**Product**
A fixed-wing reconnaissance drone that takes off and lands vertically, and flies on its wings in between.

**Who needs it and why**
- Survey, forestry and rescue teams who watch large areas from places with no runway.
- Each aircraft is built to order for one customer; about 30 a year.
- A premium product: reliability and repair count for more than price, but nothing may depend on large batches.

**Flight**
- Cruise at 20 m/s or more, for at least one hour.
- 3 minutes of hover in each flight, within 3 kW of electrical power.
- 44.4 V nominal, to suit the customers' chargers.
- Take-off mass 12 kg.
- Withstand a 2.5 g pull-up.
- The loss of any one motor in hover must not tip it over.

**Size**
- At most 2.1 m long, 2.9 m in span and 0.9 m high.
- For a van, at most 1.3 m wide after parts are removed with hand tools.

**Watching**
- Carry a daylight zoom camera and a 640 × 512 thermal core.
- See all round, and from the horizon to straight down.
- The camera head can be exchanged in the field with hand tools.

**Landing and weather**
- Normal touchdown at 0.5 m/s on grass or gravel.
- No damage at 1.5 m/s, even if one side touches first at 5° of bank.
- Works in light rain.

**Safety**
- One stop makes every propeller dead while controls and camera can still be checked.
- The stop sits at least 200 mm from any propeller.

**Design reasoning**

**What the brief comes down to**

The parts add up to an estimated 13.7 kg, and fuel and cables bring that to about 15.5 kg. That is over the 12 kg asked for, so I size everything at 15.5 kg, or 152 N. Three cases rule: hover at 152 N, a 2.5 g pull-up, and a 1.5 m/s landing on one side.

**Lifting and cruising are different jobs**

1. *Separate lift and cruise drives.* At a lift-to-drag ratio of 8, cruise needs 152 / 8 = 19 N of thrust. Tilting rotors sized for hover would idle along at an eighth of their load, with tilt joints in the load path. Fixed lift rotors and one pusher avoid both.

2. *Eight rotors in four coaxial pairs.* Four single rotors can't stay level when one stops. Eight separate ones need four more arms. In pairs, eight motors of 33 N give 264 N, 1.7 times the weight before coaxial losses. With one motor lost, its pair and the diagonal one could give 33 N each and the other two 43 N each, which still balances, but would run the lone motor at its peak. The autopilot must therefore be set to share the load as 28 and 48 N, which leaves that motor 5 N in reserve, and to land at once, because the lone motor then runs at 1.3 × 28 / 33 = 1.1 N m and the two pairs at 48 N at about 1.0 N m a motor, all above their rated 0.8. Each pair turns in opposite directions.

3. *Rotor size.* The 372 mm propellers leave more than 35 mm to the pusher's disc. Ideal hover power over four discs is 152^1.5 / √(2 × 1.225 × 0.435) = 1.8 kW, or 3.0 kW at 60 % overall efficiency. Each motor then gives 3000 × 0.9 / 8 / 429 rad/s = 0.79 N m, against 0.8 rated and 1.3 peak. Hover has no thermal margin, so it stays short.

4. *Petrol for cruise.* Cruise takes 19 N × 20 m/s / 0.6 = 630 W. An hour of that from packs of 167 Wh/kg adds about 4 kg. A 26 cc engine set weighs 1.4 kg and its 1.1 l of petrol 0.8 kg. The engine gives 1.6 N m at 9,000 rpm, or 1.5 kW, which also covers a 350 W generator. Three minutes of hover use 150 of the packs' 266 Wh; the generator returns that in 26 minutes.

**Two booms that carry both rotors and tail**

5. *Layout.* A propeller in the nose would turn in front of the camera. Behind the pod it needs a tail that leaves it room. The rotors need fore-and-aft arms anyway, so two booms 760 mm apart carry both, and clear the 400 mm pusher by 152 mm a side.

6. *Boom.* Each is one carbon tube, 44 × 42.5 mm. A front pair at full thrust bends it with 66 N × 0.594 m = 39 N m, or 36 MPa in the full tube. The main spar passes high through the tube and opens its top, so a 16 × 2 mm carbon strip bridges the notch. There it carries about 39 / 0.041 = 950 N, or 30 MPa; its bond needs a load test.

7. *Wing.* The area is 0.84 m², so 20 m/s needs a lift coefficient of 152 / (245 × 0.84) = 0.74. Carbon spars of 25 × 22.2 mm meet on a bent aluminium tube, 22 mm with a 2 mm wall. At 2.5 g it sees 76 × 2.5 × 0.591 = 112 N m, or 195 MPa, below the roughly 240 MPa yield of 6061-T6. Aramid tape binds the spar ends, which the joiner tries to split.

8. *Van width.* The outer wings slide off at 552 mm from the centre after one M4 screw each. The rotor tips then set the width, 1,132 mm.

9. *Control surfaces.* An aileron needs about 0.3 × 245 Pa × 0.0415 m² × 0.063 m = 0.19 N m; its servo is rated at 0.5.

**Shells without moulds**

10. *Sintered PA12 over carbon tubes.* Laminated shells would be lighter and stiffer, but each section needs a mould, which 30 sets a year hardly repay. Sintering puts ribs, spigots and screw bosses into the same piece. Most skins are 0.8 to 1.1 mm, and the tubes carry the main loads. Extra mass is the price, still open with the buyer.

**Landing on one side**

11. *Sprung hoops.* Two hardened 42CrMo4 crowns lie in the belly, each with two glass-fibre legs of 12 × 8 mm. If one skid takes all 17.4 J, each of its legs takes 8.7 J. At an estimated 5.5 N/mm that is 310 N and 56 mm of travel. The glass sees 310 × 222 × 6 / 817 = 505 MPa, which its maker must confirm, and the crown, where it leaves the belly, about 730 MPa, below the roughly 900 MPa yield of hardened 42CrMo4. Both count on rotors that still carry the weight; without them a leg takes 394 N and the crown 930 MPa, too much. Nylon frames 6 mm thick carry the moment into the flanks. The bonded strut fairings add stiffness that I leave out; it raises the force, so they belong in the drop test.

**A camera that turns without end**

12. *Gimbal.* Direct motors of 0.1 N m turn pan and tilt without backlash. A 300 g ball that is 10 mm out of balance needs 0.03 N m. A slip ring frees pan; tilt runs from 20° up to straight down, with a peg as stop so that its leads can't wind up. Four soft dampers carry the head.

**Heat, power and the stop**

13. *Engine bay.* The muffler reaches 250 °C, too hot for nylon. A metal hood surrounds fins and muffler, and a fan on the crankshaft draws air through it. A plywood firewall separates the tank.

14. *Wiring.* Two six-cell packs in series feed 68 A in hover, 8.5 A for each 25 A speed controller. Cables run inside wing and booms. A plug on the right flank cuts the lift motors, starter and ignition; autopilot, control-surface servos and camera are fed ahead of it.

**Making**
- Sintered PA12: shells, with slots that let powder out and 0.15 mm a side for glue.
- Turned aluminium: motor dishes, bearing seats and axles, which need true round faces.
- Laser-cut: plywood trays and firewall; aluminium engine and gimbal plates, kept flat.
- Bent tube: wing joiner and crowns, one bend each between straight ends.
- Spun aluminium: spinner.
- Bought: carbon and glass tubes, motors, engine set, propellers, servos, electronics, and hexagon posts of 75 and 100 mm.

**Assembly and service**
1. Bond tank tray, wing deck with spars, firewall and engine bay to the wing bay. Draw in cables before each section closes.
2. Bolt in the power unit from behind.
3. Bond on avionics bay and nose; fit crowns, legs, struts and skids.
4. Thread on wing roots and booms, then slide on the tail.
5. Plug in and clamp the lift drives, slide on the outer wings, hang the gimbal.
6. Fit packs, covers and propellers.

For service, a lift drive comes off with four screws and a plug. With pusher, cowl, leads and fuel hose off, four M4 screws release the whole power unit.

**Check against the brief**
- Length 1,890 mm, span 2,600 mm, height about 783 mm, against 2,100, 2,900 and 900: met.
- Van width 1,132 mm, against 1,300: met.
- Mass 12 kg: missed, at an estimated 15.5 kg. Question to the buyer: would you pay for moulds to get laminated shells, or fly at 15.5 kg? Whether such shells save the whole 3.5 kg has to be worked out.
- 44.4 V: met, by 2 × 22.2 V. Hover within 3 kW: to be tested, with no margin; if it draws more, mass must come off.
- Three minutes of hover: enough energy; motor heat to be tested.
- 20 m/s for one hour: to be tested.
- 2.5 g: the joiner holds; thin skins and bonds need a load test.
- One motor lost: balance works on paper; to be tested, with the lone motor's heat until touchdown.
- Landings at 0.5 and 1.5 m/s: the crowns hold by calculation, but at 1.5 m/s only while the rotors carry the weight, so the autopilot must keep thrust on until the springs settle, or the crowns need a thicker wall; the glass legs, nylon frames and 1 mm skids need a drop test on gravel.
- Both cameras, and horizon to straight down: met. Above about 10° up, the collar starts to shade the daylight lens.
- All-round view: partly missed. Pan is endless, but struts and skids shade parts of the view aft. Question to the buyer: may the crew turn the aircraft to look there? If not, the landing gear must fold away, which adds mass; how much, and how its joints lock against a landing on one side, has to be worked out.
- Camera exchange: met; with hatch and packs out, four screws and one plug.
- Light rain: to be tested.
- Stop: met, over 220 mm from the nearest propeller, against 200.
- Cost: not costed.
- Small batches: no moulds needed; the makers must confirm motors and engine sets for 30 aircraft a year.
- Also to be tested: the crankshaft's whirl with fan, generator and propeller overhung, and the nylon's temperature near the exhaust.

The model that follows has neither laminated shells nor a folding landing gear. The buyer's answers on mass and the view aft hold up its release.

design.py (build123d, millimetres) builds the pieces and their assembly, and ends with product, the parts list, where each made piece names the folder of its shop programs. Its other words: bodies: what moves as one, the first standing still; joins: how the copies of a body hold; joints: a tree, each at 0 in the pose drawn; loops: pins that close a linkage; cables: drawn only; order: each copy with the way it comes from, and how far; show: about six seconds of the product at work; yearly: how many are made in a year; spec: the ratings, loads, sizes and flows of such a product; drives: what moves each axis; tools: tool points with their payload; balances: it walks, flies, swims or balances. Part 1 of 4:

FILE: design.py
"""Twin-boom VTOL reconnaissance drone. x runs aft from the tip of the probe, z up from the ground; left is -y."""
import math
from bisect import bisect
from collections import namedtuple
from functools import cache

from build123d import *


LEFT, RIGHT = -1, 1
SIDES = (LEFT, RIGHT)
SUB, KEEP = Mode.SUBTRACT, Mode.INTERSECT
UP = (Align.CENTER, Align.CENTER, Align.MIN)
DOWN = (Align.CENTER, Align.CENTER, Align.MAX)

POD_WALL, SKIN, FAIRING_WALL, SKID_WALL = 1.1, 0.8, 0.9, 1
RIB, FLANGE, BULKHEAD = 1.4, 2, 4
BOND = 0.15  # glue line, and play a side in printed bores
LIP_INSET, LIP_LENGTH, COWL_INSET = 9, 4, 5  # spigot by which one pod section finds the next
CLEAR = {2.2: 2.5, 3: 3.4, 4: 4.5}  # clearance holes
PILOT = 1.8  # for 2.2 thread-forming screws
PLY = 3
LARGE_WASHER = {3: (9, 3.2, 0.8), 4: (12, 4.3, 1)}  # ISO 7093: outside, bore, thickness

# Pod. Rows: x, half width, bottom, top, height of the widest line
POD = [(60, 10, 356, 386, 371), (63, 24, 345, 398, 371), (70, 37, 337, 410, 372), (80, 47, 331, 419, 373), (96, 58, 324, 432, 375),
       (120, 69, 315, 446, 378), (170, 84, 305, 470, 386), (215, 91, 299, 486, 393), (261, 95, 296, 501, 399), (304, 97, 295, 512, 404),
       (390, 99, 295, 527, 411), (454, 99, 296, 532, 414), (540, 99, 297, 538, 417), (640, 99, 302, 541, 421), (772, 99, 307, 548, 427),
       (890, 98, 309, 554, 432), (985, 93, 310, 558, 437), (1012, 91, 311, 558, 440), (1025, 90, 319, 558, 443), (1034, 89, 333, 558, 449),
       (1040, 88, 351, 558, 456), (1047, 87, 363, 558, 460), (1058, 86, 368, 557, 462), (1086, 83, 371, 556, 464)]
POD_FULLNESS = (2.4, 2.8)  # above and below the widest line; 2 is an ellipse
NOSE_X, HATCH_END, COWL_X, POD_END = 60.5, 390, 1012, 1086
DECK_END, WING_BAY_X, FIREWALL_X, DECK_Z = 588, 640, 890, 460  # seams, and the level one behind the hatch
HATCH_LINE = [(92, 398), (135, 398), (HATCH_END, DECK_Z)]
DECK_FLANGE = 88  # its inner edge
HATCH_GAP = 0.4
HATCH_SCREWS = [(135, 0, 449), (377, -48, 510), (377, 48, 510)]  # seats
DECK_SCREWS = [(side * 80.5, 469) for side in SIDES]  # behind the hatch
KEEL_Y, KEEL_Z = 35, 312  # stringers in the belly
KNEE = (6, 18, 385)  # lower part of the frame over each pair of struts: thickness, depth, top
COWL_SCREW, CHIN_SCREW = (1074, 0, 556), (1019, 0, 317)  # seats
SPINE_Z, CHIN_Z = 547, 321  # tongues inside the cowl
PITOT_Z, PITOT_D, PITOT_WALL, PITOT_LENGTH = 368, 3, 0.5, 84
HOLDER_THREAD, HOLDER_LENGTH, HOLDER_HEAD, HOLDER_BORE, HOLDER_RELIEF, HOLDER_TIP = 6, 11, (8, 3), 3.1, (4.7, 2), 0.7
LIDAR_X, LIDAR_Z = 450, 300
RADIO_X, RADIO_Z, RADIO, RADIO_FINS = 530, 301, (52, 40, 12), (44, 32, 5)  # its fins lie in a window of the belly
ENABLE_AT, ENABLE_SOCKET = (545, 98, 437), (34, 16, 22)  # on the right flank, clear of the rotors
FILLER_AT = (680, 425)
TANK_VENT, DRAIN_X = (868, -52), (651, 676, 817, 853)  # holes in the belly, the vent on the side away from the engine's air
FUEL_WALL_X, FUEL_WALL = 646, 0.9  # closes the tank's bay toward the electrics
TANK_COVER, HAND_HOLE, TANK_COVER_SEAT = (851, 420, 68, 64), (42, 50), 100.5  # on the right flank: x, z, length, height
TANK_COVER_SCREWS = [(TANK_COVER[0] + side * 28, TANK_COVER[1]) for side in SIDES]
INLET_X, INLET_Z, INLET_SLOT, GRILLE_WALL = (904, 917, 930, 959, 972, 985, 998), 408, (80, 9), 2.2  # cooling air, on the right flank
SPANNER_HOLE = 22  # under the spark plug
ENGINE_DRAIN_D, ENGINE_DRAIN_X = 4, 897  # at the low point of the belly just behind the firewall

# Trays
BATTERY_TRAY = (152, 346, 116, 366)  # front, rear, width, underside
AVIONICS_TRAY = (396, 632, 152, 380)
TANK_TRAY = (655, 860, 110, 345)
TRAY_SCREWS = [(x, side * 70) for x in (406, 618) for side in SIDES]
BATTERY_TRAY_SCREWS = [(x, side * 50) for x in (159, 326) for side in SIDES]
BATTERY, BATTERY_X = (148, 50, 56), 240
TANK, TANK_X = (180, 88, 76), 752
STRAP, STRAP_T = 20, 1.2

# Flying surfaces. lead, trail and hinge: x at the root and its growth a mm of span; bias shifts thickness to the top
Surface = namedtuple("Surface", "lead trail hinge thick bias")
WING = Surface((595, 0.147), (1007.5, 0.012), (911, 0.05), 0.11, 0.16)
TAIL = Surface((1645, 0.232), (1881.5, 0.011), (1828, 0), 0.09, 0)
TAILPLANE = Surface((1664, 0), (1824, 0), None, 0.085, 0)  # trailing edge
FIN = Surface((1655, 0.9), (1882.5, -0.277), None, 0.055, 0)
WING_Z, DIHEDRAL = 472, 2
ROOT_END, WING_JOINT, WING_SEAMS, HALF_SPAN = 315, 552, (801, 1102), 1300  # seams
ROOT_FILLET = [(66, 17), (82, 12), (98, 6), (116, 2.2), (138, 0.5), (165, 0)]  # span, growth of the section
TIP_ROUND = [(1276, 1, 0), (1286, 0.93, 2), (1294, 0.75, 7), (1298.5, 0.5, 14), (HALF_SPAN, 0.25, 21)]  # span, share of thickness, setback
SPAR_X, SPAR_H, SPAR, OUTER_SPAR = 810, 2.5, (25, 22.2), (22, 20)
SPAR_START, OUTER_SPAR_SPAN = 6, (402, 1130)
JOINER, JOINER_LEG, JOINER_BEND = (22, 2), 78, 100  # diameter and wall
SPAR_BAND = (27.4, 24)  # binds a spar's end over the joiner: diameter and width
PEG = 8  # length of the peg by which one wing section clocks the next
COMPASS, COMPASS_AT = (20, 8), (850, 1160, -11.5)  # let into the underside of each tip
REAR_SPAR_X, REAR_SPAR, REAR_SPAR_START, DOWEL, DOWEL_SPAN = 880, (10, 8), 70, (7.8, 6), (492, 650)
WING_LOCK, LOCK_SEAT = 520, -17  # span and depth of the screw that pins the outer wing
LEAD_X, LOOM_X, LOOM_Z = 835, 770, -3  # ways for the outer wing's leads and the motor cables
CROSSING = (828, 13.6)  # where those leads pass between a boom and its cap
PLUG_D = 12
AILERON, AILERON_SEAM, AILERON_HORN = (554, 1212), 883, 720  # outline
HINGES, ROOT_MARK, MARK = (620, 1004), (932, 235), (35, 20, 1.5)
HINGE_ROD, CONTROL_GAP = 4, 1.5
SERVO, SERVO_AHEAD, SERVO_ARM = (30, 35.5, 10), 36, 20
SERVO_DROP = {WING: 8.2, TAIL: 4.5}
SERVO_TRAY_T, SERVO_SCREWS = 1.5, [(-44, -47), (-44, 9.5)]
SERVO_PLUG, SERVO_PLUG_X = (8, 6, 3), -17
PUSHROD_D, PUSHROD_BEND, PUSHROD_OFFSET, PUSHROD_TIP = 2, 3, 5, 6
TAIL_Z, TAIL_LEAN, TAIL_LENGTH, TAIL_CORNER = 495, 43, 412, 25
TAIL_PANEL, RUDDERVATOR, RUDDERVATOR_HORN = (52, 380), (64, 368), 130
TAIL_SPAR_X, TAIL_SPAR, TAIL_SPAR_SPAN = 1754, (8, 6), (-12, 392)
TAILPLANE_HALF, TAILPLANE_SPAR_X, TAILPLANE_SOCKET = 325, 1714, 22
FIN_DEPTH = 99

# Booms. Rows as for the pod
BOOM_Y, BOOM_Z, BOOM_RISE = 380, 462, 1.2
BOOM = [(628, 27, 443.5, 497.5, 470.5), (760, 27.5, 445, 502, 473.5), (900, 28, 447, 509, 478), (1026, 28, 448, 513, 480.5),
        (1226, 28, 452, 517, 484.5), (1386, 28, 456, 520, 488), (1506, 27.5, 461, 522, 491), (1646, 26, 467, 522, 494),
        (1740, 23.5, 471, 520, 495), (1800, 20.5, 474, 517, 495.5), (1878, 14.5, 480, 512, 496), (1890, 10, 484, 508, 496)]
BOOM_FULLNESS = (2.2, 2.2)
NACELLE_X, BOOM_SEAMS, BOOM_END = 628, (945, 1234, 1562), 1890  # seams
BOOM_TUBE, BOOM_TUBE_SPAN = (44, 42.5), (261, 1680)  # one tube from the front rotors to the tail
BOOM_CAP, BOOM_CAP_SPAN, BOOM_CAP_Z = (16, 2), (745, 875), 26.2  # strip that bridges the notch for the main spar
BOOM_SLOT, BOOM_KEY = (LOOM_X + 1, 5, 38, 10), (6, 8)  # cable slot: x, height, length, width; key of the head
SLEEVE_D, SLEEVE_X, SLEEVE_TAPER = 53, 460, 16

# Lift rotors
Station = namedtuple("Station", "x z gap")
FRONT, REAR = Station(216, 462, 47.5), Station(1278, 487, 72.5)
DISH_D, DISH_H, DISH_WALL, DISH_FLOOR = 80, 15.5, 1.2, 1.5
POST_AF, POST_CIRCLE, POST_ANGLES, POST_TAP, POST_SQUEEZE = 5.5, 35, (60, 120, 240, 300), 8, 0.5  # hexagons, so that they can't turn with their screws
HEAD_D, HEAD_SPIGOT, HEAD_WALL = 62, 45, 1.6
MOTOR_CIRCLE, MOTOR_ANGLES, MOTOR_OPENING = 12.5, (0, 90, 180, 270), 12  # four M3 on 25
VENT_D, VENT_CIRCLE, VENT_ANGLES = 10, 23, (55, 135, 180, 225, 305)  # the motor's leads pass the second
ESC, ESC_X = (18, 36, 7), 24.5
DRIVE_PLUG, DRIVE_SOCKET_H, DRIVE_PLUG_AT = (16, 6, 8), 12, (-16, -5, -DISH_H - 10)  # each controller's plug, under its dish
BELL_D, LOBE_D, LOBE_WIDTH, LOBES, BELL_Z, PROP_SEAT, MOTOR_SHAFT = 58, 88, 24, 6, (3, 27), 33, 6
PROP_HUB = (42, 13)
BLADE = [(12, 30, 20, 0, 8), (24, 25, 23, 0, 6.5), (38, 20, 24, 0, 4.5), (62, 29, 27, 2, 3.6), (100, 43, 27, 4, 3.2), (140, 51, 24, 5, 2.8),
         (166, 50, 22, 5, 2.2), (179, 47, 21, 5, 1.8), (186, 34, 20, 5, 1.4)]  # radius, chord, angle, lift of the straight edge, thickness
# station, side, upper (1) or lower (-1), angle of the blades from +x
ROTORS = [(FRONT, LEFT, 1, -87), (FRONT, LEFT, -1, 68), (FRONT, RIGHT, 1, -26), (FRONT, RIGHT, -1, 80),
          (REAR, LEFT, 1, -83), (REAR, LEFT, -1, 75), (REAR, RIGHT, 1, -22), (REAR, RIGHT, -1, 62)]

# Engine and pusher
THRUST_Z, FIREWALL_T = 464, 4
ENGINE_BUFFER, ENGINE_PLATE_T, ENGINE_SQUARE, SPACER = (15, 15), 3, 58, (8, 40)
BUFFER_SPACING, PLATE_ARM = (106, 110), 16  # wider than the drum, so that a driver passes it from behind
PLATE_X = FIREWALL_X + FIREWALL_T + ENGINE_BUFFER[1]
ENGINE_X = PLATE_X + ENGINE_PLATE_T + SPACER[1]
CYLINDER_X, THROTTLE_X, THROTTLE_Y, SENSOR_AT = 988, 942, 20, (998, -34, 0)
FINS, FIN_SIZE, FIN_PITCH, FIN_TOP = 14, (64, 72, 0.9), 4, -42
HOOD = [(962, -98), (1022, -98), (1046, -83), (1058, -74), (1066, -54), (1066, 39), (1020, 39), (1020, -22), (962, -22)]  # x and height
HOOD_HALF, HOOD_T, FAN_EYE, FAN = 38, 0.4, 74, (104, 3, 20, 12)  # fan: diameter, its two faces in the drum, blades
MUFFLER_AT, MUFFLER = (1040, -60), (30, 68)
TAIL_PIPE, PIPE_DROOP, PIPE_SLEEVE, EXHAUST_SLOT = (12, 92), 20, (20, 84), 34  # out of the right flank
DRUM_D, DRUM_SPAN, DRUM_RIBS, DRUM_RIB_D, DRUM_WALL = 142, (1066, 1139), 18, 20, 0.8
DRUM_SLOT, GENERATOR_SPAN = (3, 22, 62), (50, 64)  # the dark slots between the ribs let the cooling air out
PUSHER_SPAN = (1143, 1159)
PUSHER_BLADE = [(16, 22, 28, 0, 10), (45, 24, 36, 0, 6), (85, 31, 21, 0, 5), (130, 33, 14, 0, 3.6), (175, 25, 10.5, 0, 2.4), (200, 12, 9, 0, 1.4)]
SPINNER_T, BACKPLATE_T, SPINNER_DRAW = 1, 1.5, 0.3  # the nut is short by the last, so that the screw draws the skirt onto its shoulder
SPINNER = [(0, 1219), (19, 1219), (24, 1214), (25, 1203), (57, 1170), (59.5, 1167), (60, 1164), (60, 1160)]  # inside: radius and x
BACKPLATE_D, REGISTER, CRANK_THREAD, CRANK_END, SPINNER_NUT_AF = 122, (119.8, 4.8, 1.4), 8, 1178, 13  # register inside the spinner: diameter, height, wall
BACKPLATE_HOLES = (20, 43, range(0, 360, 40))  # diameter, radius, angles
DRIVER, HUB_SQUARE = (52, 8), 26  # the crankshaft's flange and its four M4

# Landing gear
SKID_Y = 300
SKID = [(287, 4, 49, 59, 54), (294, 10, 44, 64, 54), (340, 21, 27, 75, 53), (385, 31, 12, 84, 52), (432, 37, 1, 87, 51), (480, 38, 0, 87, 51),
        (925, 38, 0, 87, 51), (968, 37, 1, 86, 51), (1016, 31, 13, 81, 52), (1065, 21, 28, 73, 53), (1111, 10, 44, 63, 54), (1118, 4, 49, 59, 54)]
SKID_FULLNESS, SKID_SEAMS = (2.8, 2.8), (530, 850)  # seams
SKID_PLUGS, PLUG_Z, PLUG_SEAT = (469, 918), 42, 37
# A hoop is a hardened crown with two glass-fibre legs, which are the springs
CROWN, CROWN_LEG, HOOP_BEND, HOOP_SPLAY, HOOP_APEX = (14, 0.9), 102, 56, 50, 329  # diameter and wall
LEG, LEG_SPAN = (12, 8), (52, 415)  # from the apex
HOOP_X, STRUT_RAKE = (589, 945), (0.06, 0)
STRUT = [(76, 86, 24), (87, 66, 21), (96, 42, 18.5), (110, 27, 17), (135, 25, 17), (200, 25, 17), (265, 25, 17), (290, 26, 17), (302, 34, 18.5), (316, 50, 21)]  # z, half chord, half width
STRUT_SCREWS, STRUT_SEAT, STRUT_PILOT, CROWN_HOLE = (88, 339), 8.5, 2.3, 3.2  # down the leg from the apex; seat off its axis; for 2.9 tapping screws

# Camera gimbal
PAN_X, TILT_Z, BALL_R, BALL_FLAT, BALL_FACE, BALL_WALL, LOOK_DOWN = 178, 235, 50, 40, 43, 1.5, 20
COLLAR_R, COLLAR_Z, COLLAR_LIP = 61, (279, 321), (44, 262)
ARM_IN, ARM_SPLIT, ARM_HALF, ARM_BOTTOM, COVER_TOP = 41, 46, 40, 193, 270
COVER_SCREWS, COVER_SEAT = [(-30, 24), (-30, -7), (0, -25), (30, -7)], (48.5, 48.5, 51.5, 48.5)
WELL_Z, PAN_Z = 323, 303  # roof of the well in the nose; face on which the fork hangs
AXLE_D, AXLE_BORE, AXLE_FLANGE, AXLE_SHOULDER, AXLE_CIRCLE, AXLE_ANGLES = 17, 12.6, (34, 4), (19.5, 1), 12.5, (30, 150, 270)
AXLE_SEAT = AXLE_D - 0.03  # room for retaining compound
AXLE_LENGTH = {"pan": 41, "tilt": 27, "idler": 16}
BEARING_D, BEARING_W, BEARING_LIP = 26, 5, (23.5, 1.5)  # 6803
STATOR_D, STATOR_Z, STATOR_STACK = 40, 11, 8
HOUSING_D, HOUSING_H, HOUSING_FLANGE, HOUSING_CIRCLE, HOUSING_ANGLES = 44, 24, (58, 4), 25, (0, 90, 180, 270)
CAP_T, CUP_D, BUSH = 3, 32, (12.5, 10, 16)
GIMBAL_BUFFER, GIMBAL_SQUARE, GIMBAL_PLATE_T, WELL_GAP = (14, 16), 60, 2, 3
BRIDGE_ANGLES, STUB_BUSH, GYRO = (45, 225), (9, 4), (14, 12, 3)
GIMBAL_PLUG, GIMBAL_PLUG_X = (8, 22, 7), PAN_X + 52
CLIP_GROOVE = (16.2, 1.1)  # DIN 471 for 17
DAY_WINDOW, THERMAL_WINDOW = (20, 11), (16, -12)  # diameter, height in the face
BALL_SCREWS = (-37, 37)
TILT_RANGE, OVERTRAVEL = (-40, 70), 4  # degrees down from LOOK_DOWN; the stops lie this far beyond each end
STOP_D, STOP_R, STOP_DEPTH, STOP_PLAY = 5, 26, 3, 1  # a peg on the right arm runs in a recess of the ball, so that the leads can't wind up

# Boards: length, width, middle on the tray, hole spacings
BOARD_T, STANDOFF, TERMINAL_H = 1.6, 8, 10
ROUTING_BOARD = (76, 124, (578, 0), (66, 114))
POWER_BOARD = (84, 100, (454, -26), (74, 90))

AUTOPILOT, FUSES = ((39, 54, 16), (518, -44)), ((66, 44, 22), (451, 50))
RECEIVER_X, RECEIVER = 470, (43.7, 12, 516)  # diameter, height, underside
GIMBAL_DRIVE, AIRSPEED = ((40, 25, 8), (274, -20)), ((22, 18, 8), (270, 36))
PACK_PLUG, PACK_PLUG_X, PACK_PLUG_Y, PACK_POLE = (15, 28), 328, 25, 7  # the packs' plugs: section, place, half the spacing of their leads
SOCKET_H, SOCKET_TOP, PLUG_H = 20, 5, 24
# On the engine's side of the firewall: size as height, width, depth, and y, z
IGNITION, GENERATOR_DRIVE, DRIVE_FINS = ((32, 52, 20), (-46, 374)), ((30, 56, 14), (46, 374)), 12
GROMMETS = {4: [(0, 515), (68, 430)], 2.5: [(-68, 430), (76, 450)]}  # by bore, which is the cable's diameter: fuel and generator; ignition and throttle
GROMMET_WALL = 2
BRACKET_TUBE, BRACKET_SPAN, BRACKET_Z, BRACKET_SCREWS = (25, 3), (30, 50), -6.5, [(35, -13), (45, 0)]  # square tube and its wall
# Sockets, from the middle of each board
MOTOR_SOCKETS = [(24, side * (42 - 12 * k)) for side in SIDES for k in range(4)]
PLUS_TERMINALS, MINUS_TERMINALS = ([(-26, side * y) for y in (13, 27)] for side in (RIGHT, LEFT))
ROUTING_SOCKETS = {"generator": (-24, -45), "starter": (-24, -53), "signals": (-8, 0)}
RAILS = {"right servos": 36, "camera": 18, "autopilot": 0, "left servos": -18, "engine": -36}  # y of each converter on the power board
RAIL_PLUGS, RAIL_SIGNALS, POWER_SOCKETS = (22.6, 29.8), 37.5, {"supply": (-36, 20), "pilot": (-36, -33)}
# Cables lie in notches of the fuel wall, and are potted there when the deck is bonded: y by name, and diameter
FEED_D, LEAD_D, GENERATOR_LEAD_D = 6.5, 2.5, 4
NOTCHES = {"tail": 50, "aileron": 55, "compass": 60, "engine": 72, "generator": -66}

# ---------------------------------------------------------------- outer shapes

def through(rows, x):
    """The row at x, on curves that pass through the given rows and never overshoot them."""
    k = min(max(bisect([r[0] for r in rows], x) - 1, 0), len(rows) - 2)
    rate = lambda i, j: (rows[i + 1][j] - rows[i][j]) / (rows[i + 1][0] - rows[i][0])

    def slope(i, j):
        p, q = rate(max(i - 1, 0), j), rate(min(i, len(rows) - 2), j)
        return 2 * p * q / (p + q) if p * q > 0 else 0

    h = rows[k + 1][0] - rows[k][0]
    t = min(max((x - rows[k][0]) / h, 0), 1)
    return [(1 + 2 * t) * (1 - t) ** 2 * rows[k][j] + t * (1 - t) ** 2 * h * slope(k, j) + t * t * (3 - 2 * t) * rows[k + 1][j]
            + t * t * (t - 1) * h * slope(k + 1, j) for j in range(1, len(rows[0]))]


def stations(rows, x0, x1, count):
    """Places from x0 to x1 that lie closer where the outline is steep."""
    fine = [x0 + (x1 - x0) * k / 600 for k in range(601)]
    sizes = [through(rows, x) for x in fine]
    run = [0]
    for a, b in zip(sizes, sizes[1:]):
        run.append(run[-1] + math.hypot(fine[1] - fine[0], max(abs(v - u) for u, v in zip(a, b))))
    return [x0, *(fine[bisect(run, run[-1] * k / count)] for k in range(1, count)), x1]


def oval(plane, half, low, high, mid, fullness):
    """A rounded section in the plane: half to each side, from low to high, widest at mid."""
    edges = []
    for side in SIDES:
        points = []
        for k in range(13):
            c, s = math.sin(k * math.pi / 12), -math.cos(k * math.pi / 12)
            n, reach = (fullness[0], high - mid) if s > 0 else (fullness[1], mid - low)
            r = (abs(c) ** n + abs(s) ** n) ** (-1 / n)
            points.append(plane.from_local_coords((side * half * r * c, mid + reach * r * s)))
        way = plane.x_dir * (side * half * math.pi / 12)
        edges.append(Edge.make_spline(points, [way, -way], parameters=list(range(13)), scale=False))
    return Wire(edges)


def section(rows, fullness, x, inset=0.0):
    """The section of a body of rows at x, inset square to its skin."""
    near = [(through(rows, x + inset * k / 4), inset * math.sqrt(1 - k * k / 16)) for k in (range(-4, 5) if inset > 0 else [0])]
    return oval(Plane.YZ.offset(x), min(r[0] - w for r, w in near), max(r[1] + w for r, w in near), min(r[2] - w for r, w in near), through(rows, x)[3], fullness)


def body(rows, fullness, x0, x1, count, inset=0.0):
    return Solid.make_loft([section(rows, fullness, x, inset) for x in stations(rows, x0, x1, count)])


def pod(x0, x1, inset=0.0):
    return body(POD, POD_FULLNESS, x0, x1, 40 if x0 < HATCH_END - 50 else 16 if x0 >= COWL_X else 7, inset)


def pod_plug(x0, x1, inset, at):
    """The pod's section at one place, drawn straight from x0 to x1: openings and spigots."""
    return Solid.extrude(Face(section(POD, POD_FULLNESS, at, inset)).moved(Pos(x0 - at, 0, 0)), (x1 - x0, 0, 0))


def boom(x0, x1, inset=0.0):
    return body(BOOM, BOOM_FULLNESS, x0, x1, 14 if x1 > BOOM_SEAMS[2] + 1 else 5, inset)


def skid(x0, x1, inset=0.0):
    return body(SKID, SKID_FULLNESS, x0, x1, 2 if SKID[5][0] <= x0 and x1 <= SKID[6][0] else 16, inset)


def block(x=(-3000, 3000), y=(-3000, 3000), z=(-3000, 3000)):
    return Solid.make_box(x[1] - x[0], y[1] - y[0], z[1] - z[0], Plane((x[0], y[0], z[0])))


def rod(d, start, end):
    way = Vector(end) - Vector(start)
    return Solid.make_cylinder(d / 2, way.length, Plane(start, z_dir=way))


def prism(points, way):
    return Solid.extrude(Face(Wire.make_polygon(points)), way)


def at(line, s):
    return line[0] + line[1] * s


def half_thick(surface, s, x):
    """Half the thickness of a NACA four-digit section, with a trailing edge thick enough to print."""
    chord = at(surface.trail, s) - at(surface.lead, s)
    f = max(x - at(surface.lead, s), 0) / chord
    return 5 * surface.thick * chord * (0.2969 * math.sqrt(f) - 0.126 * f - 0.3516 * f ** 2 + 0.2843 * f ** 3 - 0.1015 * f ** 4) + 0.4 * f


def foil(surface, s, wall=0.0, grow=0.0, share=1.0, setback=0.0):
    """The section at span s; with a wall, the room inside it; grown for a root fillet, thinned for a tip."""
    lead, trail = at(surface.lead, s), at(surface.trail, s)
    u0, u1 = (math.sqrt(2.5 / (trail - lead)), math.sqrt(1 - 13 / (trail - lead))) if wall else (0, 1)
    sides = []
    for side in (1, -1):
        def point(u):
            height = half_thick(surface, s, lead + (trail - lead) * u * u) * (1 + side * surface.bias) * (share + (1 - share) * u ** 12)
            front = lead + setback - grow
            return Vector(front + (trail - front) * u * u, s, side * (height + grow * (1 - (1 - u) ** 4) * (1 - 0.8 * u ** 8)))

        points = []
        for u in (u0 + (u1 - u0) * k / 12 for k in range(13)):
            way = (point(u + 1e-4) - point(u)).normalized()
            points.append(point(u) + Vector(way.Z, 0, -way.X) * side * wall)
        sides.append(points)
    ends = [Edge.make_line(sides[0][k], sides[1][k]) for k in ((0, -1) if wall else (-1,))]
    return Wire([Edge.make_spline(points, parameters=list(range(13))) for points in sides] + ends)


def panel(surface, s0, s1, wall=0.0):
    return Solid.make_loft([foil(surface, s, wall) for s in (s0, s1)], ruled=True)


def nose_radius(surface, s):
    return half_thick(surface, s, at(surface.hinge, s))


def hinge_point(surface, s):
    return Vector(at(surface.hinge, s), s, surface.bias * nose_radius(surface, AILERON_HORN))


def hinge_frame(surface, s):
    """On the hinge line at span s, y along it."""
    return Pos(hinge_point(surface, s)) * Rot(0, 0, -math.degrees(math.atan(surface.hinge[1])))


def flap(surface, s0, s1, wall=0.0):
    """A control surface: round-nosed about its hinge, straight to the trailing edge."""
    wires = []
    for s in (s0, s1):
        centre, r, trail = hinge_point(surface, s), nose_radius(surface, s), at(surface.trail, s)
        upper, lower = (centre + Vector(0, 0, side * (r - wall)) for side in (1, -1))
        tips = [Vector(trail, s, side * (half_thick(surface, s, trail) - wall)) for side in (1, -1)]
        tips = [root + (tip - root) * (0.85 if wall else 1) for root, tip in zip((upper, lower), tips)]
        wires.append(Wire([Edge.make_three_point_arc(lower, centre - Vector(r - wall, 0, 0), upper), *Wire.make_polygon([upper, *tips, lower], close=False).edges()]))
    return Solid.make_loft(wires, ruled=True)


def flap_bay(surface, span, grow=0.0):
    """What a control surface and its gaps take out of its panel."""
    ends = (span[0] - CONTROL_GAP - grow, span[1] + CONTROL_GAP + grow)
    front = [(at(surface.hinge, s) - nose_radius(surface, s) - CONTROL_GAP - grow, s, -50) for s in ends]
    return prism([*front, (3000, ends[1], -50), (3000, ends[0], -50)], (0, 0, 100))


def ribs(places):
    return [block(y=(s - RIB / 2, s + RIB / 2)) for s in places]


def rib_holes(surface, places, spans, reach=RIB):
    """Lightening slots through the ribs, which also let leads pass and the powder out."""
    holes = []
    for s in places:
        for x0, x1 in spans(s):
            high = 1.15 * min(half_thick(surface, s, x0), half_thick(surface, s, x1))
            if x1 - x0 > high + 2 and high > 4:
                z = surface.bias * half_thick(surface, s, (x0 + x1) / 2)
                corners = Wire.make_rect(x1 - x0, high, Plane(((x0 + x1) / 2, s - reach, z), (1, 0, 0), (0, 1, 0)))
                holes.append(Solid.extrude(Face(corners.fillet_2d(0.45 * high, corners.vertices())), (0, 2 * reach, 0)))
    return holes


def wing_spans(s):
    return [(at(WING.lead, s) + 22, LOOM_X - 32), (max(LOOM_X - 24, at(WING.lead, s) + 22), SPAR_X - 17), (SPAR_X + 17, REAR_SPAR_X - 11), (REAR_SPAR_X + 11, at(WING.hinge, s) - 16)]


def tail_spans(s):
    return [(at(TAIL.lead, s) + 16, TAIL_SPAR_X - 10), (TAIL_SPAR_X + 10, at(TAIL.hinge, s) - 14)]


def wing_frame(side):
    return Pos(0, 0, WING_Z) * Rot(side * DIHEDRAL, 0, 0)


def tail_frame(side):
    return Pos(0, side * BOOM_Y, TAIL_Z) * Rot(-side * TAIL_LEAN, 0, 0)


def boom_point(x, y=0.0, above=0.0):
    return Vector(x, y, BOOM_Z + (x - FRONT.x) * math.tan(math.radians(BOOM_RISE)) + above)


def leg_frame(x, side):
    """At the apex of a hoop, z down one leg."""
    return Pos(x, 0, HOOP_APEX) * Rot(180 + side * HOOP_SPLAY, 0, 0)


def hoop_line():
    splay = math.radians(HOOP_SPLAY)
    leg = lambda side, far: Vector(0, side * far * math.sin(splay), -far * math.cos(splay))
    tangent = HOOP_BEND / math.tan(splay)
    crown = Vector(0, 0, HOOP_BEND - HOOP_BEND / math.sin(splay))
    return Wire([Edge.make_line(leg(LEFT, CROWN_LEG), leg(LEFT, tangent)), Edge.make_three_point_arc(leg(LEFT, tangent), crown, leg(RIGHT, tangent)),
                 Edge.make_line(leg(RIGHT, tangent), leg(RIGHT, CROWN_LEG))])


def pipe(path, d):
    return Solid.sweep(Face(Wire.make_circle(d / 2, Plane(path @ 0, z_dir=path % 0))), path)


def hoop_groove(x):
    """The bed of a hoop in the belly, open downward."""
    line, r = hoop_line().moved(Pos(x, 0, HOOP_APEX)), CROWN[0] / 2 + BOND
    under = Face(Wire([*line.edges(), Edge.make_line(line @ 1, line @ 0)])).moved(Pos(-r - 0.1, 0, 0))
    return [pipe(line, 2 * r), Solid.extrude(under, (2 * r + 0.2, 0, 0))]


def nested(part, turn):
    """A wide piece is drawn as it lies in the printer, across the chamber's diagonal, and turned back into its place."""
    with BuildPart() as laid:
        add(turn * part)
    return turn.inverse() * laid.part


def other_hand(part):
    x, y, z = part.orientation
    with BuildPart() as twin:
        add(part.located(Location()))
        mirror(about=Plane.XZ, mode=Mode.REPLACE)
    return Rot(-x, y, -z) * twin.part


def square(side, other=None):
    return [(a * side / 2, b * (other or side) / 2) for a in SIDES for b in SIDES]


def polar(radius, angles):
    return [(radius * math.cos(math.radians(a)), radius * math.sin(math.radians(a))) for a in angles]


def slab(plane, length, width, corner, depth):
    """A rounded rectangle in the plane, drawn out along its normal."""
    outline = Wire.make_rect(length, width, plane)
    return Solid.extrude(Face(outline.fillet_2d(corner, outline.vertices())), plane.z_dir * depth)


def insert_hole(d, mouth, inward, depth=5.5):
    return rod(d + 1, mouth, Vector(mouth) + Vector(inward) * depth)


# ---------------------------------------------------------------- pod

def hatch_zone(grow):
    (x0, z0), (x1, z1), (x2, z2) = HATCH_LINE
    return prism([(x, -150, z) for x, z in ((x0 - grow, z0 - grow), (x1, z1 - grow), (2 * x2 - x1, 2 * z2 - z1 - grow), (2 * x2 - x1, 600), (x0 - grow, 600))], (0, 300, 0))


def hatch_opening():
    edge = [(x, through(POD, x)[0] - 15) for x in (142, 170, 215, 300, HATCH_END - FLANGE)]
    return prism([(x, y, HATCH_LINE[0][1] - 10) for x, y in edge + [(x, -y) for x, y in reversed(edge)]], (0, 0, 78))


def tray_lugs(tray, screws):
    return [block((x - 5, x + 5), sorted((y - math.copysign(5, y), 3 * y)), (tray[3] - 7, tray[3])) for x, y in screws]


def pad(x, y, z, half):
    """From a screw at y, z out to the skin."""
    return block(x, sorted((y - math.copysign(half, y), 3 * y)), (z - half, z + half))


def make_nose():
    rear, well = HATCH_END - FLANGE, 2 * (COLLAR_R + WELL_GAP)
    with BuildPart() as room:
        add(pod(NOSE_X + 4, rear, POD_WALL))
        add(hatch_zone(FLANGE), mode=SUB)
        add(rod(well + 2.4, (PAN_X, 0, 250), (PAN_X, 0, WELL_Z + FLANGE)), mode=SUB)
        add(rod(15, (0, 0, PITOT_Z), (NOSE_X + HOLDER_LENGTH + 3, 0, PITOT_Z)), mode=SUB)
        add(tray_lugs(BATTERY_TRAY, BATTERY_TRAY_SCREWS), mode=SUB)
        add([block((x - RIB / 2, x + RIB / 2), sorted((y + math.copysign(4, y), 3 * y)), (0, BATTERY_TRAY[3] - 1)) for x, y in BATTERY_TRAY_SCREWS], mode=SUB)  # webs under the lugs
    with BuildPart() as nose:
        add(pod(NOSE_X, HATCH_END))
        add(hatch_zone(0), mode=SUB)
        add(room.part, mode=SUB)
        add(hatch_opening(), mode=SUB)
        add(pod_plug(rear - 1, HATCH_END + 1, LIP_INSET, HATCH_END), mode=SUB)  # takes the spigot of the avionics bay
        add(rod(well, (PAN_X, 0, 250), (PAN_X, 0, WELL_Z)), mode=SUB)  # well for the gimbal
        with Locations(*[(PAN_X + x, y, BUFFER_Z) for x, y in square(GIMBAL_SQUARE)]):  # cups for its dampers
            with Locations((0, 0, -FLANGE)):
                Cylinder(GIMBAL_BUFFER[0] / 2 + 3.2, WELL_Z + 2 * FLANGE - BUFFER_Z, align=UP)
            Cylinder(GIMBAL_BUFFER[0] / 2 + 2, GIMBAL_BUFFER[1], align=UP, mode=SUB)
            Cylinder(CLEAR[3] / 2, 4 * FLANGE, mode=SUB)
        with Locations((PAN_X, 0, WELL_Z + FLANGE / 2)):
            Cylinder(HOUSING_FLANGE[0] / 2 + 2.5, 2 * FLANGE, mode=SUB)
        x, y, z = HATCH_SCREWS[0]
        add(rod(9, (x, y, HATCH_LINE[0][1] - 1), (x, y, z - 3)))  # post for the hatch's front screw
        add(insert_hole(3, (x, y, z - 3), (0, 0, -1), 7), mode=SUB)
        add(rod(HOLDER_HEAD[0] + 0.6, (0, 0, PITOT_Z), (NOSE_X + HOLDER_HEAD[1], 0, PITOT_Z)), mode=SUB)
        add(insert_hole(HOLDER_THREAD, (NOSE_X, 0, PITOT_Z), (1, 0, 0), 20), mode=SUB)
        add([insert_hole(3, (x, y, BATTERY_TRAY[3]), (0, 0, -1), 7.5) for x, y in BATTERY_TRAY_SCREWS], mode=SUB)
    return nose.part


def make_hatch():
    rear = HATCH_END - HATCH_GAP
    with BuildPart() as room:
        add([pod(NOSE_X + 1.6, rear - RIB, POD_WALL), pod_plug(rear - 2 * RIB, HATCH_END + 1, COWL_INSET, HATCH_END)])  # leaves a rim at the rear edge
        add(hatch_zone(-1.6), mode=KEEP)
        add([rod(11, (x, y, z - 3), (x, y, 600)) for x, y, z in HATCH_SCREWS], mode=SUB)
    with BuildPart() as hatch:
        add(pod(NOSE_X, HATCH_END))
        add(hatch_zone(0), mode=KEEP)
        add(block((HATCH_LINE[0][0] + HATCH_GAP, rear)), mode=KEEP)
        add(room.part, mode=SUB)
        add([hatch_opening() - hatch_zone(-2 * FLANGE), block((rear - 10, HATCH_END), (-84, 84), (400, 466))], mode=SUB)
        x, y, z = HATCH_SCREWS[0]
        add(block((x - 6, x + 15), (-8, 8), (380, 410)), mode=SUB)
        for x, y, z in HATCH_SCREWS:
            with Locations((x, y, z + 20)):
                CounterBoreHole(CLEAR[3] / 2, 3.7, 20, 24)
    return hatch.part


def spigot(x, inset=LIP_INSET):
    return pod_plug(x - FLANGE / 2, x + LIP_LENGTH, inset + 2 * BOND, x)


def deck_flanges():
    return [block(y=sorted((side * DECK_FLANGE, side * 200)), z=(DECK_Z - RIB, DECK_Z + RIB)) for side in SIDES]


def rear_opening(x, inset=LIP_INSET):
    return pod_plug(x - FLANGE - 1, x + LIP_LENGTH + 1, inset + 1.6, x)


def knees(x):
    """They take the rolling moment of a landing on one skid from the crown's bed into the flanks."""
    thick, deep, top = KNEE
    return block((x - thick / 2, x + thick / 2), z=(0, top)) - pod_plug(x - thick, x + thick, deep, x)


def make_avionics_bay():
    x0, x1, hoop = HATCH_END, WING_BAY_X, HOOP_X[0]
    (ex, ey, ez), (long, high, _), below_lugs = ENABLE_AT, ENABLE_SOCKET, block(z=(0, DECK_Z - 8))
    with BuildPart() as room:
        add(pod(x0 + FLANGE, x1 - FLANGE, POD_WALL))
        add(block((hoop - 1, hoop + 1)) - pod_plug(hoop - 2, hoop + 2, 14, hoop), mode=SUB)  # frame over the front struts
        add(knees(hoop), mode=SUB)
        add(block((hoop - 10, hoop + 10), (-46, 46), (0, 323)), mode=SUB)
        add([block(y=(side * KEEL_Y - RIB / 2, side * KEEL_Y + RIB / 2), z=(0, KEEL_Z)) for side in SIDES], mode=SUB)
        add(tray_lugs(AVIONICS_TRAY, TRAY_SCREWS) + deck_flanges(), mode=SUB)
        add([pad((x0, x0 + 9), y, DECK_Z - 2, 4) for y, _ in DECK_SCREWS], mode=SUB)
        add(block((LIDAR_X - 21, LIDAR_X + 21), (-12, 12), (0, LIDAR_Z)), mode=SUB)
        add(block((RADIO_X - RADIO[0] / 2, RADIO_X + RADIO[0] / 2), (-RADIO[1] / 2, RADIO[1] / 2), (0, RADIO_Z)), mode=SUB)
        add(block((ex - long / 2 - 3, ex + long / 2 + 3), (ey - 7, 120), (ez - high / 2 - 3, ez + high / 2 + 3)), mode=SUB)
    with BuildPart() as bay:
        add(pod(x0, x1))
        add(room.part, mode=SUB)
        add([spigot(x1), pod_plug(x0 - LIP_LENGTH, x0 + FLANGE / 2, LIP_INSET + 2 * BOND, x0) & below_lugs])
        add([rear_opening(x1), pod_plug(x0 - LIP_LENGTH - 1, x0 + FLANGE + 0.5, LIP_INSET + 1.6, x0) & block(z=(0, DECK_Z - 7))], mode=SUB)
        add(block((x0 - 1, x0 + FLANGE + 0.5), (-76, 76), (DECK_Z - 10, 600)), mode=SUB)
        split(bisect_by=Plane.XY.offset(DECK_Z), keep=Keep.BOTTOM)
        add([block((x0 + FLANGE, x0 + 9), (y - 4, y + 4), (DECK_Z, z + 4)) for y, z in DECK_SCREWS])  # lugs for the deck
        add([insert_hole(3, (x0 + FLANGE, y, z), (1, 0, 0), 8) for y, z in DECK_SCREWS], mode=SUB)
        add([insert_hole(3, (x, y, AVIONICS_TRAY[3]), (0, 0, -1), 8) for x, y in TRAY_SCREWS], mode=SUB)
        add(block((LIDAR_X - 15, LIDAR_X + 15), (-7, 7), (0, LIDAR_Z + 5)), mode=SUB)
        with Locations((RADIO_X, 0, RADIO_Z)):
            Box(RADIO_FINS[0] + 1, RADIO_FINS[1] + 1, 20, mode=SUB)
        with Locations(ENABLE_AT):
            Box(long + 2 * BOND, 20, high + 2 * BOND, mode=SUB)
        for cut in hoop_groove(hoop):
            add(cut, mode=SUB)
    return bay.part


def make_avionics_deck():
    """The cover over the boards: its spigot slides under the wing deck, and two screws hold its front."""
    x0, x1 = HATCH_END, DECK_END - HATCH_GAP
    with BuildPart() as room:
        add(pod(x0 + FLANGE, x1 - FLANGE, POD_WALL))
        add(deck_flanges(), mode=SUB)
        add(rod(47, (RECEIVER_X, 0, 522), (RECEIVER_X, 0, 600)) - rod(RECEIVER[0] + 2 * BOND, (RECEIVER_X, 0, 500), (RECEIVER_X, 0, 610)), mode=SUB)  # seat of the satellite receiver
    with BuildPart() as deck:
        add(pod(x0, x1))
        add(room.part, mode=SUB)
        add(spigot(x1))
        outline = [(76, DECK_Z - 1), (76, 466), (40, 492), (20, 512)]
        add([prism([(x0 - 1, side * y, z) for side in SIDES for y, z in outline[::side]], (FLANGE + 1.5, 0, 0)), rear_opening(x1)], mode=SUB)
        split(bisect_by=Plane.XY.offset(DECK_Z), keep=Keep.TOP)
        add([rod(CLEAR[3], (x0 - 1, y, z), (x0 + FLANGE + 1, y, z)) for y, z in DECK_SCREWS], mode=SUB)
        for x, y, z in HATCH_SCREWS[1:]:
            add(block((x - 5, x0 + 1), (y - 5, y + 5), (z - 11, z - 3)))  # lug for the hatch
            add(insert_hole(3, (x, y, z - 3), (0, 0, -1), 9), mode=SUB)
    return deck.part


def spar_rod(d, x, s0, s1, h=SPAR_H):
    return rod(d, (x, s0, h), (x, s1, h))


def rear_spar_rod(d, s0, s1):
    return spar_rod(d, REAR_SPAR_X, s0, s1, SPAR_H - 0.5)


def right_flank(x, z):
    """Just inside the pod's right side, facing out."""
    return Plane((x, 80, z), (1, 0, 0), (0, 1, 0))


def wing_bay(x0, keep):
    x1, spar_z = FIREWALL_X, WING_Z + SPAR_H
    seats, ways = [], []
    for side in SIDES:
        frame = wing_frame(side)
        seats += [spar_rod(SPAR[0] + 6, SPAR_X, side * (JOINER_LEG + 2), side * 110).moved(frame), rear_spar_rod(REAR_SPAR[0] + 4, side * (REAR_SPAR_START + 2), side * 110).moved(frame)]
        ways += [spar_rod(SPAR[0] + 2 * BOND, SPAR_X, side * 60, side * 120).moved(frame), rear_spar_rod(REAR_SPAR[0] + 2 * BOND, side * 60, side * 120).moved(frame),
                 spar_rod(10, LEAD_X + 3, side * 80, side * 120).moved(frame), block((LOOM_X - 22, LOOM_X + 22), sorted((side * 80, side * 120)), (-7, 12)).moved(frame)]
    with BuildPart() as room:
        add(pod(x0 + FLANGE, x1 - FLANGE, POD_WALL))
        add(block((SPAR_X - 1, SPAR_X + 1)) - pod_plug(SPAR_X - 2, SPAR_X + 2, 13, SPAR_X), mode=SUB)  # frame under the main spar
        add(seats, mode=SUB)
        add(deck_flanges(), mode=SUB)
        add(block((SPAR_X - 16, SPAR_X + 4), (-4, 4), (spar_z - 14, 600)), mode=SUB)  # hanger of the joiner
        add([block((x - RIB / 2, x + RIB / 2), z=(0, TANK_TRAY[3])) for x in (TANK_TRAY[0] + 14, TANK_TRAY[1] - 14)], mode=SUB)  # floors under the tank
        add(rod(20, (FILLER_AT[0], 92, FILLER_AT[1]), (FILLER_AT[0], 110, FILLER_AT[1])), mode=SUB)
        add([rod(9, (x, 91, z), (x, 110, z)) for x, z in TANK_COVER_SCREWS], mode=SUB)
        add([block((FUEL_WALL_X, FUEL_WALL_X + FUEL_WALL)), block((FUEL_WALL_X, FUEL_WALL_X + 3), z=(DECK_Z - 5, DECK_Z + 5))], mode=SUB)
    with BuildPart() as bay:
        add(pod(x0, x1))
        add(room.part, mode=SUB)
        add([pod_plug(x0 - 1, x0 + FLANGE + 1, LIP_INSET, x0), pod_plug(x1 - FLANGE - 0.5, x1 + 1, 8, x1)], mode=SUB)
        add(ways, mode=SUB)
        add(rod(JOINER[0] + 2 * BOND, (SPAR_X, -5, spar_z), (SPAR_X, 5, spar_z)), mode=SUB)
        add(block((SPAR_X, SPAR_X + 6), (-5, 5), (spar_z - JOINER[0] / 2 - 0.3, spar_z + JOINER[0] / 2 + 0.3)), mode=SUB)
        add(rod(12.3, (FILLER_AT[0], 85, FILLER_AT[1]), (FILLER_AT[0], 110, FILLER_AT[1])), mode=SUB)
        add([rod(d, (x, y, 290), (x, y, 325)) for d, x, y in [(4.3, *TANK_VENT), *[(3, x, 0) for x in DRAIN_X]]], mode=SUB)
        add(slab(right_flank(*TANK_COVER[:2]), *HAND_HOLE, 10, 30), mode=SUB)
        add([insert_hole(3, (x, 110, z), (0, -1, 0), 20) for x, z in TANK_COVER_SCREWS], mode=SUB)
        notches = [(y, FEED_D) for _, y in MOTOR_SOCKETS] + [(side * y, LEAD_D) for y in NOTCHES.values() if y > 0 for side in SIDES] + [(NOTCHES["generator"], GENERATOR_LEAD_D)]
        add([rod(d + 0.5, (FUEL_WALL_X - 1, y, DECK_Z), (FUEL_WALL_X + 4, y, DECK_Z)) for y, d in notches], mode=SUB)
        split(bisect_by=Plane.XY.offset(DECK_Z), keep=keep)
    return bay.part


def make_wing_bay():
    return wing_bay(WING_BAY_X, Keep.BOTTOM)


def make_wing_deck():
    return wing_bay(DECK_END, Keep.TOP)


def make_tank_cover():
    """Over the hand hole to the tank's stopper and hoses."""
    x, z, long, high = TANK_COVER
    with BuildPart() as cover:
        add(pod(WING_BAY_X, FIREWALL_X, -POD_WALL))
        add(slab(right_flank(x, z), long, high, 12, 30), mode=KEEP)
        add([rod(9, (x, 90, z), (x, TANK_COVER_SEAT, z)) for x, z in TANK_COVER_SCREWS])
        add(pod(WING_BAY_X, FIREWALL_X), mode=SUB)
        add([rod(CLEAR[3], (x, 90, z), (x, 110, z)) for x, z in TANK_COVER_SCREWS], mode=SUB)
    return cover.part


def make_engine_bay():
    x0, x1, hoop = FIREWALL_X, COWL_X, HOOP_X[1]
    with BuildPart() as room:
        add(pod(x0 - 1, x1 - FLANGE, POD_WALL))
        add(block((hoop - 1, hoop + 1)) - pod_plug(hoop - 2, hoop + 2, 8, hoop), mode=SUB)  # frame over the rear struts, deeper below the engine plate
        add(knees(hoop), mode=SUB)
        add(block((hoop - 10, hoop + 10), (-46, 46), (0, 323)), mode=SUB)
        grille = block((INLET_X[0] - 8, INLET_X[-1] + 8), (0, 120), (INLET_Z - INLET_SLOT[0] / 2 - 4, INLET_Z + INLET_SLOT[0] / 2 + 4))
        add(grille - pod(x0, x1, GRILLE_WALL), mode=SUB)
    with BuildPart() as bay:
        add(pod(x0, x1))
        add(room.part, mode=SUB)
        add(spigot(x1, COWL_INSET) & block(z=(410, 600)))
        add(rear_opening(x1, COWL_INSET), mode=SUB)
        add([block((x1 - 14, x1), (-7, 7), (SPINE_Z - 7, through(POD, x1)[2] - POD_WALL / 2)), block((x1 - 1, COWL_SCREW[0] + 6), (-6, 6), (SPINE_Z - 7, SPINE_Z + 0.6))])
        add(block((x1 + LIP_LENGTH + 1, POD_END), z=(SPINE_Z, 600)), mode=SUB)
        add([block((x1 - 8, x1), (-6, 6), (311.4, CHIN_Z + 7)), block((x1 - 1, CHIN_SCREW[0] + 4.5), (-6, 6), (CHIN_Z, CHIN_Z + 7))])
        add([insert_hole(3, (COWL_SCREW[0], 0, SPINE_Z), (0, 0, -1), 8), insert_hole(3, (CHIN_SCREW[0], 0, CHIN_Z), (0, 0, 1), 8)], mode=SUB)
        with BuildSketch(Plane.XZ.offset(-60)):
            with Locations(*[(x, INLET_Z) for x in INLET_X]):
                SlotOverall(*INLET_SLOT, rotation=90)
        extrude(amount=-50, mode=SUB)
        add([rod(d, (x, 0, 300), (x, 0, 320)) for d, x in ((SPANNER_HOLE, CYLINDER_X), (ENGINE_DRAIN_D, ENGINE_DRAIN_X))], mode=SUB)
        for cut in hoop_groove(hoop):
            add(cut, mode=SUB)
    return bay.part


def exhaust_frame():
    """About the thrust line: at the root of the tail pipe, z along it."""
    return Pos(MUFFLER_AT[0], 22, MUFFLER_AT[1]) * Rot(-90 - PIPE_DROOP, 0, 0)

def make_cowl():
    x, y, z = COWL_SCREW
    with BuildPart() as room:
        add(pod(COWL_X + FLANGE, POD_END - FLANGE, POD_WALL + 0.1))
        add([rod(10, (x, y, SPINE_Z), (x, y, 600)), rod(9, (CHIN_SCREW[0], 0, 300), (CHIN_SCREW[0], 0, CHIN_Z))], mode=SUB)
    with BuildPart() as cowl:
        add(pod(COWL_X, POD_END))
        add(room.part, mode=SUB)
        add([pod_plug(COWL_X - 1, COWL_X + FLANGE + 1, COWL_INSET, COWL_X), pod_plug(POD_END - FLANGE - 1, POD_END + 1, 4, POD_END)], mode=SUB)
        with Locations((x, y, z + 5)):
            CounterBoreHole(CLEAR[3] / 2, 3.4, 5, 16)
        with Locations(Pos(CHIN_SCREW) * Rot(180, 0, 0) * Pos(0, 0, 7)):
            CounterBoreHole(CLEAR[3] / 2, 3.2, 7, 12)
        with BuildSketch(Plane(Pos(0, 0, THRUST_Z) * exhaust_frame())):  # open to the front, so that the cowl slides past the pipe
            with Locations((-EXHAUST_SLOT / 2, 0)):
                SlotCenterToCenter(EXHAUST_SLOT, EXHAUST_SLOT)
        extrude(amount=TAIL_PIPE[1], mode=SUB)
    return cowl.part


# ---------------------------------------------------------------- wing

@cache
def root_shape(wall):
    """The centre wing from inside the pod to the nacelle, with its fillet."""
    spans = [s for s, _ in ROOT_FILLET] + [*range(190, ROOT_END, 25), ROOT_END - (RIB if wall else 0)]
    wires = [foil(WING, s, wall, through(ROOT_FILLET, s)[0]) for s in spans]
    return Solid.make_loft(wires).moved(wing_frame(RIGHT))


def wing_root(x0, x1):
    frame, places = wing_frame(RIGHT), (150, 232)
    with BuildPart() as room:
        add(root_shape(SKIN + 0.1))
        add(block((x0 + RIB, x1 - RIB)), mode=KEEP)
        add(pod(x0 - 10, min(x1 + 10, COWL_X), -BOND - RIB), mode=SUB)
        add([rib.moved(frame) for rib in ribs(places)], mode=SUB)
    with BuildPart() as root:
        add(root_shape(0))
        add(block((x0, x1)), mode=KEEP)
        add(pod(x0 - 10, min(x1 + 10, COWL_X), -BOND), mode=SUB)
        add(room.part, mode=SUB)
        spans = lambda s: [(a, b) for a, b in wing_spans(s)[:3] + [(FIREWALL_X + 10, 955)] if x0 < a and b < x1]
        add([hole.moved(frame) for hole in rib_holes(WING, (*places, ROOT_END - RIB / 2), spans)], mode=SUB)
        if x0 < SPAR_X:
            add([way.moved(frame) for way in (spar_rod(SPAR[0] + 2 * BOND, SPAR_X, 50, WING_JOINT), rear_spar_rod(REAR_SPAR[0] + 2 * BOND, 50, WING_JOINT),
                                              spar_rod(10, LEAD_X + 3, 50, 120), block((LOOM_X - 22, LOOM_X + 22), (50, 120), (-7, 12)))], mode=SUB)
    return root.part


@cache
def make_right_wing_root():
    return nested(wing_root(560, FIREWALL_X), Rot(-42, 0, 0))


@cache
def make_right_root_trailing_edge():
    return wing_root(FIREWALL_X, COWL_X + 10)


def tube_bore(x0, x1):
    return rod(BOOM_TUBE[0] + 2 * BOND, boom_point(x0), boom_point(x1))


def boom_frame(side):
    """x along the boom's axis, and true at the main spar."""
    return Pos(boom_point(SPAR_X, side * BOOM_Y)) * Rot(0, -BOOM_RISE, 0) * Pos(-SPAR_X, 0, 0)


def bulkheads(places, thick=BULKHEAD):
    return [block((x - thick / 2, x + thick / 2)) for x in places]


STUB = Pos(0, -BOOM_Y, 0) * wing_frame(RIGHT)  # the wing, seen from the middle of the right boom
STUB_RIBS = (BOOM_Y - 31, BOOM_Y + 31, 470)


@cache
def make_right_nacelle():
    x0, x1 = NACELLE_X, BOOM_SEAMS[0]
    inboard, outboard, _ = STUB_RIBS
    half, (cross_x, cross_z) = BOOM_CAP[0] / 2 + BOND, CROSSING
    with BuildPart() as room:
        add(panel(WING, ROOT_END + RIB, WING_JOINT - 3, SKIN + 0.1).moved(STUB))
        add(boom(x0 + BULKHEAD, x1, FAIRING_WALL))
        add(block((0, x1 - FLANGE)), mode=KEEP)
        add([rib.moved(STUB) for rib in ribs(STUB_RIBS)], mode=SUB)
        between = block(y=(inboard, outboard)).moved(STUB)
        add([wall & between for wall in bulkheads((BOOM_CAP_SPAN[0] - 3, 900), FLANGE)], mode=SUB)
        bed = block(BOOM_CAP_SPAN, (-half - 1, half + 1), (18, 60)) - block(y=(-half, half), z=(BOOM_CAP_Z - BOND, 70))  # joins the boom to its cap and to the skin
        add(bed.moved(boom_frame(0)), mode=SUB)
        add(rod(11, (SPAR_X, WING_LOCK, -30), (SPAR_X, WING_LOCK, SPAR_H - 6)).moved(STUB), mode=SUB)
    with BuildPart() as nacelle:
        add(panel(WING, ROOT_END, WING_JOINT).moved(STUB))
        add(block((0, x1)), mode=KEEP)
        add(boom(x0, x1))
        add(rod(11, (SPAR_X, WING_LOCK, LOCK_SEAT), (SPAR_X, WING_LOCK, 0)).moved(STUB))
        add(room.part, mode=SUB)
        add(tube_bore(x0 - 1, x1 + 1), mode=SUB)
        add(block((BOOM_CAP_SPAN[1] + 1, x1 + 2), (-half, half), (BOOM_CAP_Z - BOND, BOOM_CAP_Z + BOOM_CAP[1] + BOND)).moved(boom_frame(0)), mode=SUB)
        add(block((SPAR_X - 6, SPAR_X + 6), (-half, half), (0, BOOM_CAP_Z)).moved(boom_frame(0)), mode=SUB)  # there the cap lies on the spar itself
        add([hole.moved(STUB) for hole in rib_holes(WING, (ROOT_END + RIB / 2, STUB_RIBS[2]), wing_spans)], mode=SUB)
        add([hole.moved(STUB) for hole in rib_holes(WING, (inboard, outboard), lambda s: [(LOOM_X - 24, SPAR_X - 15), (SPAR_X + 17, REAR_SPAR_X - 11)], 1)], mode=SUB)
        add([way.moved(STUB) for way in (spar_rod(SPAR[0] + 2 * BOND, SPAR_X, 0, WING_JOINT + 1), rear_spar_rod(REAR_SPAR[0] + 2 * BOND, 0, WING_JOINT + 1),
                                         spar_rod(PLUG_D + 2 * BOND, LEAD_X + 10, WING_JOINT - 5, WING_JOINT + 1),
                                         block((cross_x - 3.5, cross_x + 3.5), (BOOM_Y - 12, BOOM_Y + 12), (cross_z - 5, cross_z + 2.4)))], mode=SUB)
        add(insert_hole(4, (SPAR_X, WING_LOCK, LOCK_SEAT), (0, 0, 1), 12).moved(STUB), mode=SUB)
    return nested(nacelle.part, Rot(-47, 0, 0))


@cache
def make_right_boom_fairing():
    x0, x1 = BOOM_SEAMS[:2]
    with BuildPart() as room:
        add(panel(WING, ROOT_END + RIB, WING_JOINT - RIB, SKIN).moved(STUB))
        add(block((x0 + FLANGE, x1)), mode=KEEP)
        add(ribs(STUB_RIBS[2:])[0].moved(STUB), mode=SUB)
        add(boom(x0 + FLANGE, x1 - FLANGE, FAIRING_WALL))
        add(bulkheads([1090], FLANGE), mode=SUB)
    with BuildPart() as fairing:
        add(panel(WING, ROOT_END, WING_JOINT).moved(STUB))
        add(block((x0, x1)), mode=KEEP)
        add(boom(x0, x1))
        add(room.part, mode=SUB)
        add(tube_bore(x0 - 1, x1 + 1), mode=SUB)
        add([hole.moved(STUB) for hole in rib_holes(WING, STUB_RIBS[2:], lambda s: [(x0 + 6, x0 + 26)])], mode=SUB)
    return nested(fairing.part, Rot(-45, 0, 0))


def servo_frame(surface, s):
    """y along the hinge line, the origin level with the servo's shaft."""
    return hinge_frame(surface, s) * Pos(0, 0, -SERVO_DROP[surface])


def servo_pad(surface, s):
    return block((-65, -23), (-54, 16), (-SERVO[2] / 2, 1)).moved(servo_frame(surface, s))


def servo_opening(surface, s):
    plug = SERVO_PLUG_X - SERVO_AHEAD
    cuts = [block((-62, -26), (-42, 5), (-10, 2)), block((plug - 5, plug + 5), (-47, -41), (-10, 2)), block((plug - 3, plug + 3), (-55, -46), (-2, 2))]
    return [cut.moved(servo_frame(surface, s)) for cut in cuts + [rod(PILOT, (x, y, -10), (x, y, 2)) for x, y in SERVO_SCREWS]]


def hinge_notch(s, grow=0.0):
    return block((-MARK[0] / 2 - BOND - grow, 21), (-MARK[1] / 2 - BOND - grow, MARK[1] / 2 + BOND + grow), (-30, 30)).moved(hinge_frame(WING, s))


def compass_seat(d, above):
    x, s, z = COMPASS_AT
    return rod(d, (x, s, -30), (x, s, z + 5 + above))


def outer_wing(s0, s1, places):
    """A section of the outer wing, with its ribs, and whichever hinge, servo or tip lies in it."""
    tip, hinges = s1 == HALF_SPAN, [s for s in HINGES if s0 < s < s1]
    end = TIP_ROUND[0][0] if tip else s1
    first, bay = 3 if s0 == WING_JOINT else RIB, (ROOT_END, AILERON[1])
    inside = [foil(WING, s0 + first, SKIN), foil(WING, end if tip else end - RIB, SKIN)]
    if tip:
        inside.append(foil(WING, TIP_ROUND[2][0], SKIN + 0.4, 0, TIP_ROUND[2][1], TIP_ROUND[2][2] + 1))
    with BuildPart() as room:
        add(Solid.make_loft(inside, ruled=True))
        add([flap_bay(WING, bay, RIB), *ribs(places), *[hinge_notch(s, RIB) for s in hinges]], mode=SUB)
        if tip:
            add(compass_seat(COMPASS[0] + 2.4, 0), mode=SUB)
    with BuildPart() as wing:
        add(panel(WING, s0, end))
        if tip:
            add(Solid.make_loft([foil(WING, s, 0, 0, share, setback) for s, share, setback in TIP_ROUND]))
        add([flap_bay(WING, bay), *[hinge_notch(s) for s in hinges]], mode=SUB)
        add(room.part, mode=SUB)
        add(rib_holes(WING, [*places, *([s0 + RIB / 2] if first == RIB else []), *([] if tip else [s1 - RIB / 2])], wing_spans), mode=SUB)
        add(spar_rod(OUTER_SPAR[0] + 2 * BOND, SPAR_X, s0 - 1, OUTER_SPAR_SPAN[1]), mode=SUB)
        if s0 == WING_JOINT:
            add([rear_spar_rod(DOWEL[0] + 2 * BOND, s0 - 1, DOWEL_SPAN[1]), spar_rod(PLUG_D + 2 * BOND, LEAD_X + 10, s0 - 1, s0 + 5)], mode=SUB)
            add(servo_pad(WING, AILERON_HORN))
            add(servo_opening(WING, AILERON_HORN), mode=SUB)
        else:
            add(rear_spar_rod(DOWEL[0] + 2 * BOND, s0 - 1, s0 + PEG), mode=SUB)
        if tip:
            add([rod(HINGE_ROD + 2 * BOND, hinge_point(WING, AILERON[1]), hinge_point(WING, AILERON[1] + 10)), compass_seat(COMPASS[0] + 2 * BOND, 1)], mode=SUB)
        else:
            add(rear_spar_rod(DOWEL[0], s1 - RIB / 2, s1 + PEG))
    return wing.part if tip else nested(wing.part, Rot(0, -45, 0))


@cache
def make_right_inner_wing():
    return outer_wing(WING_JOINT, WING_SEAMS[0], (645, 745))


@cache
def make_right_middle_wing():
    return outer_wing(*WING_SEAMS, (885, 968, 1036))


@cache
def make_right_wing_tip():
    return outer_wing(WING_SEAMS[1], HALF_SPAN, (1124, 1205))
